Builders of motor drives, battery chargers and DC motor field supplies need a single-phase bridge rectifier module: one closed unit that turns mains AC into DC and gives its heat to the builder's heat sink. A fitter bolts it down, connects two AC and two DC conductors, and replaces it whole if it fails.

It works in a dry, locked cabinet with some dust and occasional damp air. Bare terminals are acceptable. The base is earthed through the heat sink, and an outside fuse clears short circuits. Insulating materials near live parts must meet flame class V-0.

These interfaces are fixed:
- The heat sink has two M5 threads at 60 mm centres.
- Lugs or flat bars are fastened from above with M5 screws at 5 N·m.
- The AC screws are at 40 mm centres and the DC screws at 23 mm. The two rows are 22 mm apart, centred between the mounting screws, and all seats lie in one plane.
- A three-phase version may follow, so the outer form must keep a place for a third AC terminal midway between the two.

| Need | Target or limit |
|---|---|
| Output, base at 90 °C | 45 A DC, continuous |
| Supply | 400 V AC +10 %, 50 or 60 Hz |
| Repeated reverse peaks | 1,400 V |
| Surge, 10 ms half wave | 400 A |
| Isolation, terminals to base | 2,000 V AC, one minute |
| Between terminals, air and surface | at least 8 mm |
| Envelope | 80 x 48 x 33 mm |
| Mass | at most 150 g |
| Outward cable pull, each terminal, short term | 80 N |
| Screw reach below terminal face | 9 mm |
| Base under the heat source | never hollow, at most 0.1 mm proud |
| Volume | 100,000 a year |
| Factory cost | at most 7 euros |

## Design

**What the bridge must carry and lose**

1. I rate the module at 50 A, which leaves a margin over the 45 A asked. Two diodes always conduct. With 0.8 V plus 5 mΩ each, the loss is 2 x 50 x (0.8 + 0.005 x 50) = 105 W, or 26 W a diode. Each diode conducts half the time, so it sees 50/√2 = 35 A RMS.

2. At 440 V the mains peak is 622 V. The 1,400 V spikes settle the choice of 1,600 V chips.

**One cooled tile for four diodes**

3. Four packaged diodes on insulating pads are the obvious alternative. A 0.25 mm pad of 1 W/mK under a 200 mm² package adds 1.25 K/W, or 33 K at 26 W, and each package needs clamping. Bare chips on one ceramic tile avoid both.

4. The tile is alumina, 0.63 mm thick. Under a 7 x 7 mm chip it costs 0.63/(24 x 49) x 1000 = 0.54 K/W. Aluminium nitride would save about 12 K, but the junction doesn't need it and the 7 euro limit speaks against it. With solder, copper and plate the path comes to about 0.8 K/W. I allow 1 K/W, so a junction stands 26 K above the base.

5. At the isolation test the tile bears 2,000 x √2 / 0.63 = 4.5 kV/mm, against roughly 15 for alumina. A bare margin of 1.5 mm surrounds the copper.

6. The 0.3 mm copper is blanked and then bonded directly to the tile. Etching after bonding would allow finer gaps but adds masking, etching and rinsing. This circuit has room for 1.5 mm gaps, which a blanking tool and a furnace nest can hold.

**Closing the bridge with one clip**

7. Two chips sit cathode down on the plus track. One more sits on each AC track. Both kinds of link span 14 mm, so one copper clip serves all four places.

8. The clip is 5 x 0.5 mm. Over 14 mm it loses about 0.12 W at 35 A. Four 0.4 mm aluminium wires have a fifth of the section and would lose about 1 W, eight times as much. The 400 A surge warms the clip by less than 1 K.

9. The narrowest track arm is 4.5 x 0.3 mm, on the minus track. It carries 35 A for a few millimetres and is cooled through the tile.

**A plate that must not end up hollow**

10. The base is 3 mm copper, nickel plated. Aluminium is lighter, but it conducts less and expands further from the ceramic, which strains the large solder joint. A 4 mm copper plate would add 23 g and take the 135 g module past 150 g.

11. Copper shrinks more than alumina as the solder cools, which would leave the underside hollow. The blank is therefore coined convex to R 2000, which is 60²/(8 x 2000) = 0.22 mm between the screws. Soldering should draw it nearly flat.

12. One end has a 5.5 mm hole and the other an open 5.5 mm slot, which takes up pitch error and slides under a started screw.

**Terminals that clamp metal to metal**

13. Each terminal is a 1 mm copper strip with a soldered foot, a bow, an upright and a 10 mm tab. The tab is folded over a loose M5 nut in a hexagonal pocket. Tightening lifts the nut against the tab, so the clamp load stays in metal and tightening puts only torque on the plastic. Nuts moulded into the case would need loading into the mould on every shot.

14. The tabs stay straight until the case is on, because a folded tab can't pass a slit 1.4 mm wide. The fold follows plating, so its inside radius equals the thickness to spare the nickel.

15. A blind well leaves 10.8 mm below the terminal face for the screw tip.

16. A shoulder under the case roof stops an upward pull after 0.1 mm. Within that play the bow flexes and spares the solder.

**A hood, soft filling and air**

17. The case is PBT-GF30 V0, injection moulded, with drafted walls of 2 to 2.5 mm and all pockets along the draw. Grooves 2 mm wide and 2.5 mm deep lengthen the surface paths. Two of them frame the place for a third AC terminal. In this version that place holds the filling hole and its cap.

18. Silicone gel covers the circuit up to 11 mm above the heat sink, at least 1 mm over the bows. Eight millimetres of gel rise about 0.7 mm in 100 K, so air is left above. Filling the rest with epoxy would block that movement and add over 15 ml, or some 25 g, which breaks the mass limit.

19. The plus and minus uprights stand 6 mm apart. A barrier between them dips 2 mm into the gel and makes the way round it through air about 14 mm.

20. Silicone adhesive holds and seals the case in a 0.5 mm rim step and behind skirts on the plate's long edges. Two pegs locate it. For 80 N on both terminals of a row, the tilting force on one long side is 160 x 26/40 = 104 N. Over about 215 mm² that is 0.5 MPa, against some 4 MPa for the adhesive.

**Making it**

- Plate: pierce, blank, coin, tumble, nickel plate.
- Foils: blank with rounded corners.
- Clips and terminals: progressive dies; plate the terminals.
- Tile: tape cast and fire as a plain rectangle.
- Case and cap: two-plate moulds.
- Bought: glass-passivated chips, ISO 4032 M5 nuts, solder, gel and adhesive.

**Putting it together**

1. Bond the foils to the tile.
2. Set tile, chips, clips and straight terminals on the plate in a jig pinned in the two peg holes. Reflow under vacuum and clean.
3. Lower the case over the tabs, which funnels guide into the slits. Cure the adhesive.
4. Pour and cure the gel, then glue in the cap.
5. Drop in the nuts and fold the tabs.
6. Test blocking, forward drop and isolation.

**Check against the brief**

| Target | Verdict |
|---|---|
| 45 A at 90 °C base | To be tested; calculated junction 116 °C at 50 A |
| 400 V +10 % | Met; 622 V peak on 1,600 V chips |
| 1,400 V peaks | To be tested; tracks are 1.5 mm apart, but the gel gap between a clip and its chip's rim is only about 0.85 mm |
| 400 A surge | To be tested; chips specified for 500 A |
| 2,000 V isolation | To be tested; 4.5 kV/mm in the tile |
| 8 mm between terminals | Met; 10 mm between tab tips, 9.6 mm after slit play; about 14 mm round the barrier inside |
| Envelope | Met; 72 x 42 x 29.3 mm within 80 x 48 x 33 mm |
| Mass | Met; 135 g of the 150 g allowed |
| 80 N pull | To be tested; 0.5 MPa in the adhesive |
| 9 mm screw reach | Met; 10.8 mm |
| Base form | To be tested; depends on the pre-bend |
| Mounting and terminal positions | Met; mounting screws 60 mm apart, AC 40 mm, DC 23 mm, rows 11 mm either side of the centre line, all faces 29.3 mm above the heat sink |
| M5 at 5 N·m | To be tested |
| Place for a third AC terminal | Met outside: 18 mm wide pad, 10 mm to each neighbouring tab; its circuit isn't designed |
| V-0 | Met by the specified case and cap grade; to be tested for the gel and adhesive |
| 100,000 a year | To be tested in a pilot run; dies, moulds and tape casting suit it |
| 7 euros | Not costed; alumina, blanked foils, one clip and loose nuts serve it, but parts, tooling and assembly must be priced before release |

**Trade-offs and open points**

- Only adhesive is meant to hold the case down. If it gave way, the folded tabs would load the soldered feet. This stays open: the bond must bear the 80 N pull hot and after temperature cycles, or the case needs a mechanical hold on the plate. Heavy cables and bars need their own support.
- The web between nut pocket and slit is about 1.75 mm. Its strength at 5 N·m is still to be tested, and a seized screw would load it harder. If it cracks, the web must be made thicker.
- The slits let cabinet air reach the space above the gel. Isolation with dust and damp air in there is yet to be tested.
- The module can't be repaired.

design.py (build123d, millimetres) builds the pieces and their assembly, and ends with product, the parts list, where each made piece names the folder of its shop programs. Its other words: bodies: what moves as one, the first standing still; joins: how the copies of a body hold; order: each copy with the way it comes from, and how far; stands: false if it is held, hung or bolted down; mounted: what a wall, door or bench holds; set: formed after fitting; in_place: wound, tied or threaded where it sits; yearly: how many are made in a year; spec: the ratings, loads, sizes and flows of such a product; tools: tool points with their payload.

FILE: design.py
"""Single-phase bridge rectifier module, 50 A, 1600 V."""
from functools import cache
from math import radians, tan

from build123d import *


# Baseplate: sits on a heat sink, two M5 screws at 60 centres, in a hole and an open slot of ISO 273 medium width
plate_l, plate_w, plate_t = 72, 40, 3
bow_r = 2000  # pre-bend, convex below by 0.22 between the screws; soldering the substrate on draws it flat, as drawn
ear_w, ear_angle, plate_r, mouth_r = 15.5, 30, 1.5, 0.5
fix_pitch, m5_hole = 60, 5.5
peg_y, peg_hole = 10, 2.5  # two holes that locate the soldering jig and then the case

# Case
case_l, case_w, case_top = 57.5, 42, 28
end_draft, side_draft, draft_angle = 5, 1.5, 1
corner_r, edge_r, blend_r = 2, 1, 0.4
wall, rib, boss_wall, inner_r = 2, 1.4, 1.8, 0.9
room_w, room_draft = 37, 0.5  # the long walls thicken downward and overlap the plate by 1.5
recess_x, recess_w = 29, 11  # clears an ISO 7089 M5 washer
lip_w, lip_h = 1.3, 0.8
skirt_z, glue_gap = 0.5, 0.2  # the skirts stop short of the heat sink
glue_t, dam_w = 0.5, 0.8  # glue step in the rim; the dam outside it lies on the ears and sets the bond line
peg_d, peg_h, peg_tip = 2.2, 2, 0.4
rebate_l, rebate_h, rebate_d = 42, 0.6, 0.2
groove_w, groove_d, groove_draft = 2, 2.5, 3
slit_l, slit_w = 11, 1.7
throat_l, throat_play = 10.8, 0.2  # under the slit's mouth; centres the eye on its nut
guide_l, guide_y = 16, 15  # block round each slit, under which the terminal's shoulder bears
funnel_w, funnel_h, flare_w, flare_h = 1.3, 2, 0.4, 2.5  # lead-ins for the straight tabs, in guide and rim
barrier_t, barrier_dip = 1.2, 2  # between the plus and minus uprights, down into the gel
mark_d, dimple_dia, dimple_y = 0.3, 2.4, 4
pocket_af, pocket_r, pocket_d, well_d = 8.2, 0.5, 4.8, 9.5
fill_dia, cap_af, cap_t = 6, 8, 1.5  # fill hole under a cap in the unused third pocket

# Terminals: take M5 lugs or bars, each on an ISO 4032 M5 nut
ac_pitch, dc_pitch, row_y = 40, 23, 11
tab_w, tab_t, tab_tip, tab_r, tab_gap, eye_l = 10, 1, 6, 2, 0.3, 6.5
bend_r, k_factor, upright_y = 1, 0.38, 6.6  # upright_y: from the screw to the middle of the upright
leg_w, leg_shift, toe_y, heel_y, bow_h = 7, 5, 4.5, -0.3, 5
jog_z, jog_r = 7.5, 0.5  # sideways step from leg to tab
solder_rise, shoulder_play = 0.2, 0.1  # two undrawn solder layers lift each foot; the play left over its shoulder
nut_af, nut_h, nut_thread, nut_cone = 8, 4.7, 5, 30

# Substrate and circuit
ceramic_l, ceramic_w, ceramic_t = 41, 35, 0.63
foil_t, foil_r, margin, gap = 0.3, 0.5, 1.5, 1.5
band_w, bay_x, minus_y, plus_y = 5, 10, -8.5, -10  # plus band; middle of the gap between the bays, and their front edges
chip_w, chip_t, anode_w, anode_t = 7, 0.3, 6, 0.05
plus_chip, ac_chip = (15, -6), (5, 8)
clip_w, clip_t, clip_r, clip_hole = 5, 0.5, 0.5, 1.2
clip_span, clip_pad, clip_foot, clip_h, clip_angle = 14, 4.5, 3, 1.8, 45
gel_top = 11  # its whole top lies free under air, and rises 0.7 in 100 K

ceramic_z = plate_t + foil_t
track_z = ceramic_z + ceramic_t
chip_z = track_z + foil_t
ceiling = case_top - wall
boss_z = ceiling - pocket_d  # underside of the nut bosses and guides
cap_z = case_top - mark_d - cap_t
tab_z = case_top + tab_gap + tab_t / 2 - chip_z  # middle of the tab, above the foot
shoulder_z = boss_z - shoulder_play - solder_rise - chip_z
foil_x, foil_y = ceramic_l / 2 - margin, ceramic_w / 2 - margin
screws = [(-ac_pitch / 2, row_y), (ac_pitch / 2, row_y), (-dc_pitch / 2, -row_y), (dc_pitch / 2, -row_y)]
slits = [(x, y + upright_y * y / row_y) for x, y in screws]
pegs = [(side * case_l / 2, side * peg_y) for side in (1, -1)]

# The copper pattern is blanked before it is bonded, with wider gaps, in place of being etched after
g, band = gap / 2, band_w / 2
back_foil = [(-foil_x, -foil_y), (foil_x, -foil_y), (foil_x, foil_y), (-foil_x, foil_y)]
ac_track = [(g, band + gap), (foil_x, band + gap), (foil_x, foil_y), (g, foil_y)]
plus_track = [(-foil_x, -foil_y), (-g, -foil_y), (-g, minus_y - gap), (-bay_x - g, minus_y - gap), (-bay_x - g, -band),
              (bay_x + g, -band), (bay_x + g, plus_y), (foil_x, plus_y), (foil_x, band), (-foil_x, band)]
minus_track = [(g, -foil_y), (foil_x, -foil_y), (foil_x, plus_y - gap), (bay_x - g, plus_y - gap), (bay_x - g, -band - gap),
               (g - bay_x, -band - gap), (g - bay_x, minus_y), (g, minus_y)]


def slope(angle):
    return tan(radians(angle))


def rounded(corners):
    """A face from corners (x, y, radius)."""
    with BuildSketch() as face:
        Polygon(*[c[:2] for c in corners], align=None)
        for x, y, r in corners:
            if r:
                fillet(face.vertices().sort_by_distance((x, y, 0))[0], r)
    return face.sketch


def hexagon(across_flats, rotation=0):
    with BuildSketch() as face:
        RegularPolygon(across_flats / 2, 6, major_radius=False, rotation=rotation)
        fillet(face.vertices(), pocket_r)
    return face.sketch


def plate_corners():
    shoulder = plate_l / 2 - (plate_w - ear_w) / 2 * slope(ear_angle)
    end = [(shoulder, -plate_w / 2), (plate_l / 2, -ear_w / 2), (plate_l / 2, ear_w / 2), (shoulder, plate_w / 2)]
    return [(side * x, side * y, plate_r) for side in (1, -1) for x, y in end]


def make_baseplate():
    with BuildPart() as plate:
        with BuildSketch() as plan:
            add(rounded(plate_corners()))
            with Locations((plate_l / 2, 0)):
                SlotCenterToCenter(plate_l - fix_pitch, m5_hole, mode=Mode.SUBTRACT)
            fillet(plan.vertices().group_by(Axis.X)[-1].sort_by(lambda v: abs(v.Y))[:2], mouth_r)
            with Locations((-fix_pitch / 2, 0)):  # round hole in the left ear
                Circle(m5_hole / 2, mode=Mode.SUBTRACT)
            with Locations(*pegs):
                Circle(peg_hole / 2, mode=Mode.SUBTRACT)
        extrude(amount=plate_t)
    return plate.part


def hood(inset, width, side_angle, radius):
    """The drafted block with a screw recess in each end, inset from the case's outside."""
    height = case_top - inset - plate_t
    with BuildPart() as block:
        with Locations((0, 0, plate_t + height / 2)):
            Box(case_l - 2 * inset, width, height)
        for axis, angle in ((Axis.X, end_draft), (Axis.Y, side_angle)):
            sides = block.faces().sort_by(axis)
            draft([sides[0], sides[-1]], Plane.XY.offset(plate_t), angle)
        with PolarLocations(recess_x, 2):
            add(recess(inset), mode=Mode.SUBTRACT)
        uprights = block.edges().filter_by(lambda e: abs(e.tangent_at().Z) > 0.9)
        fillet(uprights.sort_by(lambda e: abs(e.center().X))[-8:], radius)
    return block.part


def recess(inset):
    with BuildPart() as cut:
        with BuildSketch(Plane.XY.offset(plate_t)):
            with Locations((recess_w / 2, 0)):
                SlotCenterToCenter(recess_w, recess_w + 2 * inset)
        extrude(amount=case_top)
        draft(cut.faces().filter_by(Plane.XY, reverse=True), Plane.XY.offset(plate_t), -draft_angle)
    return cut.part


def grooves(inset):
    """Creepage grooves: one between the rows, one between the DC pads, two between the rear pads."""
    floor, half = case_top - groove_d - inset, groove_w / 2 + inset
    with BuildPart() as cut:
        with BuildSketch(Plane.XY.offset(case_top)):
            Rectangle(2 * case_l, 2 * half)
            with Locations((0, -case_w / 2), (-ac_pitch / 4, case_w / 2), (ac_pitch / 4, case_w / 2)):
                Rectangle(2 * half, case_w)
        extrude(amount=floor - case_top)
        draft(cut.faces().filter_by(Plane.XY, reverse=True), Plane.XY.offset(case_top), -groove_draft)
        fillet(cut.edges().group_by(Axis.Z)[0], blend_r + inset / 2)
    return cut.part


@cache
def case_outside():
    with BuildPart() as case:
        add(hood(0, case_w, side_draft, corner_r))
        fillet(case.edges().group_by(Axis.Z)[-1], edge_r)
        add(grooves(0), mode=Mode.SUBTRACT)
        fillet(case.edges(Select.NEW).filter_by_position(Axis.Z, case_top - edge_r / 2, case_top), blend_r)
        # Lips that lie on the ears
        with BuildSketch(Plane.XY.offset(plate_t)):
            add(rounded(plate_corners()))
            Rectangle(case_l + 2 * lip_w, case_w, mode=Mode.INTERSECT)
            with GridLocations(2 * recess_x + recess_w, 0, 2, 1):
                SlotCenterToCenter(recess_w, recess_w + 2 * lip_w, mode=Mode.SUBTRACT)
        extrude(amount=lip_h)
        # Nut pockets, each with a flat toward its slit, over blind wells for the screw tips
        with BuildSketch(Plane.XY.offset(case_top - pocket_d)):
            with Locations(*screws):
                add(hexagon(pocket_af))
        extrude(amount=pocket_d, taper=-draft_angle / 2, mode=Mode.SUBTRACT)
        with Locations(*[(x, y, case_top - (well_d + pocket_d) / 2) for x, y in screws]):
            Cone(m5_hole / 2, m5_hole / 2 + (well_d - pocket_d) * slope(draft_angle), well_d - pocket_d, mode=Mode.SUBTRACT)
        # Seat of the cap, in place of the unused third phase's pocket
        with BuildSketch(Plane.XY.offset(case_top)):
            with Locations((0, row_y)):
                add(hexagon(pocket_af, 30))
        extrude(amount=cap_z - case_top, mode=Mode.SUBTRACT)
        # Mouths of the slits, the blanked slit of the third phase, and a dimple
        with BuildSketch(Plane.XY.offset(case_top)):
            with Locations(*slits, (0, row_y + upright_y)):
                Rectangle(slit_l, slit_w)
            with Locations((0, dimple_y)):
                Circle(dimple_dia / 2)
        extrude(amount=-mark_d, mode=Mode.SUBTRACT)
    return case.part


def tab_way():
    """A rear tab's way up through the case: a flare in the rim, along the wall, through a funnel into the slit."""
    top, lean = case_top - mark_d, slope(room_draft)
    inner = row_y + upright_y - tab_t / 2 - throat_play
    wall_side = [(room_w / 2 - lean * (z - plate_t), z) for z in (plate_t + flare_h, top)]
    with BuildPart() as way:
        with BuildSketch(Plane.YZ):
            Polygon((room_w / 2 + flare_w, plate_t), *wall_side, (inner, top), (inner - lean * (top - boss_z), boss_z + funnel_h),
                    (inner - funnel_w, boss_z), (guide_y, plate_t), align=None)
        extrude(amount=throat_l / 2, both=True)
        draft(way.faces().filter_by(Axis.X), Plane.XY.offset(top), room_draft)
    return way.part


@cache
def case_room():
    """The hollow under the hood, round the groove ribs, bosses, guides and barrier."""
    with BuildPart() as room:
        add(hood(wall, room_w, room_draft, inner_r))
        fillet(room.edges().group_by(Axis.Z)[-1], blend_r)
        add(grooves(rib), mode=Mode.SUBTRACT)
        with BuildSketch(Plane.XY.offset(ceiling)):
            with Locations(*screws):
                RegularPolygon(pocket_af / 2 + boss_wall, 6, major_radius=False)
            with Locations(*[(x, y / row_y * (guide_y + pocket_af / 2)) for x, y in screws]):
                Rectangle(guide_l, pocket_af)
            with Locations(*[(side * (ac_pitch / 2 + pocket_af / 2 + boss_wall), row_y) for side in (1, -1)]):
                Rectangle(pocket_af, pocket_af + 2 * boss_wall)  # ties the rear bosses to the end walls
        extrude(amount=boss_z - ceiling, taper=draft_angle, mode=Mode.SUBTRACT)
        with Locations(*[(x, y, case_top - rib - (well_d + pocket_d) / 2) for x, y in screws]):
            Cone(m5_hole / 2 + rib, m5_hole / 2 + rib + (well_d - pocket_d) * slope(draft_angle), well_d - pocket_d, mode=Mode.SUBTRACT)
        with BuildSketch(Plane.XY.offset(gel_top - barrier_dip)):
            with Locations((0, -case_w / 2)):
                SlotOverall(case_w - 2 * row_y, barrier_t, rotation=90)
        extrude(amount=ceiling - gel_top + barrier_dip, taper=-room_draft, mode=Mode.SUBTRACT)
        # Ledge under the cap, and the fill hole
        with BuildSketch(Plane.XY.offset(ceiling)):
            with Locations((0, row_y)):
                RegularPolygon(pocket_af / 2 + rib, 6, major_radius=False, rotation=30)
        extrude(amount=cap_z - rib - ceiling, taper=draft_angle, mode=Mode.SUBTRACT)
        with Locations((0, row_y, cap_z - rib / 2)):
            Cylinder(fill_dia / 2, rib)
        with Locations(*[Location((x, 0, 0), (0, 0, 0 if y > 0 else 180)) for x, y in screws]):
            add(tab_way())
    return room.part


def glue_step():
    with BuildPart() as step:
        with BuildSketch(Plane.XY.offset(plate_t)):
            RectangleRounded(case_l - 2 * dam_w, plate_w + 2 * glue_gap, corner_r - dam_w)
            with GridLocations(2 * recess_x + recess_w, 0, 2, 1):
                SlotCenterToCenter(recess_w, recess_w + 2 * dam_w, mode=Mode.SUBTRACT)
        extrude(amount=glue_t)
    return step.part


@cache
def make_case():
    with BuildPart() as case:
        add(case_outside())
        add(case_room(), mode=Mode.SUBTRACT)
        add(glue_step(), mode=Mode.SUBTRACT)
        # Pegs that locate it lengthwise and bear its twist
        with BuildSketch(Plane.XY.offset(plate_t + glue_t)):
            with Locations(*pegs):
                Circle(peg_d / 2)
        extrude(amount=-glue_t - peg_h)
        chamfer(case.edges().group_by(Axis.Z)[0], peg_tip)
        # Skirts that are glued over the plate's long edges
        with BuildSketch(Plane.XY.offset(plate_t)):
            add(case_outside().faces().sort_by(Axis.Z)[0].moved(Pos(0, 0, -plate_t)))
            Rectangle(plate_l, plate_w + 2 * glue_gap, mode=Mode.SUBTRACT)
        extrude(amount=plate_t - skirt_z, dir=(0, 0, -1))
        with Locations((0, 0, skirt_z + rebate_h / 2)), GridLocations(0, case_w, 1, 2):
            Box(rebate_l, 2 * rebate_d, rebate_h, mode=Mode.SUBTRACT)
    return case.part


def make_cap():
    with BuildPart() as cap:
        with BuildSketch(Plane.XY.offset(cap_t)):
            add(hexagon(cap_af, 30))
        extrude(amount=-cap_t, taper=draft_angle)
    return cap.part


def strip_section(path, thickness, radius):
    """The section of a bent strip about its middle line."""
    with BuildSketch() as section:
        with BuildLine():
            FilletPolyline(*path, radius=radius + thickness / 2)
        trace(line_width=thickness)
    return section.sketch


def terminal_path(folded=True):
    """Middle line (y, z) from the toe, round the expansion bow and up to the tab's tip."""
    leg = [(toe_y, tab_t / 2), (heel_y, tab_t / 2), (heel_y, bow_h), (upright_y, bow_h)]
    if folded:
        return leg + [(upright_y, tab_z), (-tab_tip, tab_z)]
    return leg + [(upright_y, unfolded_hole_z() + tab_tip)]


def unfolded_hole_z():
    """The eye's height in the straight tab, such that the fold brings it over the nut."""
    return tab_z - solder_rise + upright_y - 2 * bend_r - tab_t + radians(90) * (bend_r + k_factor * tab_t)


def terminal_corners(hand, toe, top):
    """Outline (x, z, radius) seen square to the upright; the leg stands to the side of hand and ends in the shoulder."""
    near, far = leg_shift - leg_w / 2, leg_shift + leg_w / 2
    corners = [(far, toe, 0), (far, shoulder_z, jog_r), (tab_w / 2, shoulder_z, jog_r), (tab_w / 2, top, 0),
               (-tab_w / 2, top, 0), (-tab_w / 2, jog_z, jog_r), (near, jog_z, jog_r), (near, toe, 0)]
    return [(hand * x, z, r) for x, z, r in corners][::hand]


@cache
def terminal(hand, folded=True):
    with BuildPart() as strap:
        with BuildSketch(Plane.YZ):
            add(strip_section(terminal_path(folded), tab_t, bend_r))
        extrude(amount=tab_w, both=True)
        with BuildSketch(Plane.XZ):
            add(rounded(terminal_corners(hand, -tab_t, 2 * tab_z)))
        extrude(amount=tab_w, both=True, mode=Mode.INTERSECT)
        along, across = (Axis.Y, Axis.Z) if folded else (Axis.Z, Axis.Y)
        fillet(strap.edges().filter_by(across).group_by(along)[0 if folded else -1], tab_r)
        eye = Plane.XY.offset(tab_z) if folded else Plane((0, upright_y, unfolded_hole_z()), (1, 0, 0), (0, -1, 0))
        with BuildSketch(eye):
            SlotOverall(eye_l, m5_hole, rotation=90)
        extrude(amount=tab_t, both=True, mode=Mode.SUBTRACT)
    return strap.part


def make_left_terminal():
    return terminal(1)


def make_right_terminal():
    return terminal(-1)


def make_nut():
    with BuildPart() as nut:
        with BuildSketch():
            RegularPolygon(nut_af / 2, 6, major_radius=False)
            Circle(nut_thread / 2, mode=Mode.SUBTRACT)
        extrude(amount=nut_h)
        with BuildSketch(Plane.XZ):
            Polygon((0, 0), (nut_af / 2, 0), (nut_af / 2 + nut_h / 2 / slope(nut_cone), nut_h / 2), (nut_af / 2, nut_h), (0, nut_h), align=None)
        revolve(axis=Axis.Z, mode=Mode.INTERSECT)
    return nut.part


def make_ceramic():
    with BuildPart() as ceramic:
        with BuildSketch():
            Rectangle(ceramic_l, ceramic_w)
        extrude(amount=ceramic_t)
    return ceramic.part


def foil(outline):
    with BuildPart() as copper:
        with BuildSketch() as plan:
            Polygon(*outline, align=None)
            fillet(plan.vertices(), foil_r)
        extrude(amount=foil_t)
    return copper.part


def make_back_foil():
    return foil(back_foil)


def make_ac_track():
    return foil(ac_track)


def make_plus_track():
    return foil(plus_track)


def make_minus_track():
    return foil(minus_track)


def make_chip():
    """Cathode below; the anode stands on top inside its glass rim."""
    with BuildPart() as chip:
        with BuildSketch():
            Rectangle(chip_w, chip_w)
        extrude(amount=chip_t - anode_t)
        with BuildSketch(Plane.XY.offset(chip_t - anode_t)):
            Rectangle(anode_w, anode_w)
        extrude(amount=anode_t)
    return chip.part


def clip_path():
    """Middle line (y, z) from the pad on the anode, over the bridge, to the foot on the next track."""
    pad, bridge, foot = (z + clip_t / 2 for z in (chip_t, clip_h, 0))
    heel = clip_span - clip_foot / 2
    return [(-clip_pad / 2, pad), (clip_pad / 2, pad), (clip_pad / 2 + (bridge - pad) / slope(clip_angle), bridge),
            (heel - (bridge - foot) / slope(clip_angle), bridge), (heel, foot), (heel + clip_foot, foot)]


def make_clip():
    with BuildPart() as clip:
        with BuildSketch(Plane.YZ):
            add(strip_section(clip_path(), clip_t, clip_r))
        extrude(amount=clip_w / 2, both=True)
        Hole(clip_hole / 2)  # solder rises in it
    return clip.part


terminal_at = [Location((x, y, chip_z), (0, 0, 0 if y > 0 else 180)) for x, y in screws]
chip_at = [Location((side * x, y, chip_z), (0, 0, turn)) for (x, y), turn in ((plus_chip, 0), (ac_chip, 180)) for side in (-1, 1)]
ac_track_at = [Location((x, 0, track_z)) for x in (-foil_x - g, 0)]
nut_at = [Location((x, y, case_top - pocket_d)) for x, y in screws]


def terminals():
    return [place * terminal(hand) for place, hand in zip(terminal_at, (1, -1, -1, 1))]


def circuit():
    return [Pos(0, 0, plate_t) * make_back_foil(), Pos(0, 0, ceramic_z) * make_ceramic(),
            Pos(0, 0, track_z) * make_plus_track(), Pos(0, 0, track_z) * make_minus_track(),
            *[place * make_ac_track() for place in ac_track_at],
            *[place * piece for piece in (make_chip(), make_clip()) for place in chip_at]]


def make_gel():
    with BuildPart() as gel:
        with BuildSketch(Plane.XY.offset(plate_t)):
            Rectangle(case_l, case_w)
        extrude(amount=gel_top - plate_t)
        add(case_room(), mode=Mode.INTERSECT)
        for piece in circuit() + terminals():
            add(piece, mode=Mode.SUBTRACT)
    return gel.part


if __name__ == "__main__":
    assembly = Compound(children=[
        Location((0, 0, 0)) * make_baseplate(),  # Baseplate-1
        Location((0, 0, plate_t)) * make_back_foil(),  # Back foil-1
        Location((0, 0, ceramic_z)) * make_ceramic(),  # Ceramic-1
        Location((0, 0, track_z)) * make_plus_track(),  # Plus track-1
        Location((0, 0, track_z)) * make_minus_track(),  # Minus track-1
        *[place * make_ac_track() for place in ac_track_at],  # AC track
        *[place * make_chip() for place in chip_at],  # Diode chip
        *[place * make_clip() for place in chip_at],  # Clip
        terminal_at[0] * make_left_terminal(),  # Left terminal-1
        terminal_at[1] * make_right_terminal(),  # Right terminal-1
        terminal_at[2] * make_right_terminal(),  # Right terminal-2
        terminal_at[3] * make_left_terminal(),  # Left terminal-2
        Location((0, 0, 0)) * make_case(),  # Case-1
        Location((0, 0, 0)) * make_gel(),  # Gel-1
        Location((0, row_y, cap_z)) * make_cap(),  # Cap-1
        *[place * make_nut() for place in nut_at],  # Nut
    ])

tracks = ["AC track-1", "AC track-2", "Plus track-1", "Minus track-1"]
posts = ["Left terminal-1", "Right terminal-1", "Right terminal-2", "Left terminal-2"]  # AC, AC, plus, minus
chips, clips, nuts = ([f"{name}-{n}" for n in range(1, 5)] for name in ("Diode chip", "Clip", "Nut"))
cathodes = ["Plus track-1", "Plus track-1", "AC track-1", "AC track-2"]
anodes = ["AC track-1", "AC track-2", "Minus track-1", "Minus track-1"]
down = {"from": [0, 0, 1], "travel": 45}

product = {
    "name": "Single-phase bridge rectifier module, 50 A, 1600 V",
    "yearly": 100000,
    "pieces": {
        "Baseplate": {"folder": "baseplate", "material": "copper", "finish": "nickel"},
        "Back foil": {"folder": "back_foil", "material": "copper", "finish": "copper"},
        "Ceramic": {"folder": "ceramic", "material": "ceramic Al2O3", "finish": "white ceramic"},
        "Plus track": {"folder": "plus_track", "material": "copper", "finish": "copper"},
        "Minus track": {"folder": "minus_track", "material": "copper", "finish": "copper"},
        "AC track": {"folder": "ac_track", "material": "copper", "finish": "copper"},
        "Diode chip": {"bought": "rectifier diode chip 7 x 7, glass passivated, 1600 V 35 A 26 W", "material": "crystal silicon", "finish": "dark grey", "grams": 0.03},
        "Clip": {"folder": "clip", "material": "copper", "finish": "copper"},
        # Left and right name the hand of the leg; each row has one of each
        "Left terminal": {"folder": "left_terminal", "material": "copper", "finish": "nickel", "set": True},
        "Right terminal": {"folder": "right_terminal", "material": "copper", "finish": "nickel", "set": True},
        "Case": {"folder": "case", "material": "PBT-GF30 V0", "finish": "#dcdad2 plastic"},
        "Gel": {"folder": "gel", "material": "silicone gel", "finish": "clear"},
        "Cap": {"folder": "cap", "material": "PBT-GF30 V0", "finish": "#dcdad2 plastic"},
        "Nut": {"bought": "ISO4032 M5"},
    },
    "bodies": {"module": []},
    "joins": [
        *[[copper, "Ceramic-1", "braze"] for copper in ["Back foil-1", *tracks]],  # direct bonding in the furnace at 1065 C, with no filler to run out
        ["Back foil-1", "Baseplate-1", "solder"],  # all soft solder, reflowed under vacuum; its layers of 0.1 aren't drawn
        *[[a, b, "solder"] for pairs in (zip(chips, cathodes), zip(clips, chips), zip(clips, anodes), zip(posts, tracks)) for a, b in pairs],
        ["Case-1", "Baseplate-1", "glue"],  # heat-cured silicone adhesive fills the glue step and the gaps at skirts and pegs; it isn't drawn
        ["Gel-1", "Case-1", "glue"], ["Gel-1", "Baseplate-1", "glue"],  # it adheres as it cures
        ["Cap-1", "Case-1", "glue"],
    ],
    "order": [
        # A graphite nest holds tile and foils in place through the furnace
        {"group": "substrate", "steps": [{"put": ["Back foil-1"]}, {"put": ["Ceramic-1"], **down}, {"put": tracks, **down}]},
        {"put": ["Baseplate-1"]},
        {"put": ["@substrate"], **down},  # a jig, pinned in the peg holes, holds substrate, chips, clips and terminals through the reflow
        {"put": chips, **down},
        {"put": clips, **down},
        {"put": posts, **down},  # tabs still straight
        {"put": ["Case-1"], **down},
        {"put": ["Gel-1"], "in_place": "poured"},
        {"put": ["Cap-1"], **down},
        {"put": nuts, **down},  # the tabs are then folded over them, which has no step of its own here
    ],
    "stands": False,
    "mounted": ["Baseplate-1"],
    # volts: AC in; amps: DC out; ka: a 10 ms surge that the chips survive, since an outside fuse does the breaking
    "spec": {"volts": 500, "amps": 50, "hz": 50, "ka": 0.5, "watts_lost": 105, "cooling": "heat sink", "ip": 0, "grams": 135,
             "size": [plate_l, case_w, case_top + tab_gap + tab_t],
             "mates": [["Baseplate-1", f"holes {fix_pitch}"], *[[nut, "M5"] for nut in nuts]],
             "swap": {"pull": [0, 0, 1], "grip": "Case-1", "live": False, "tools": True},
             "loads": [{"on": nut, "newtons": 100, "way": [0, y / row_y, 0]} for nut, (_, y) in zip(nuts, screws)]},  # a cable's pull
}
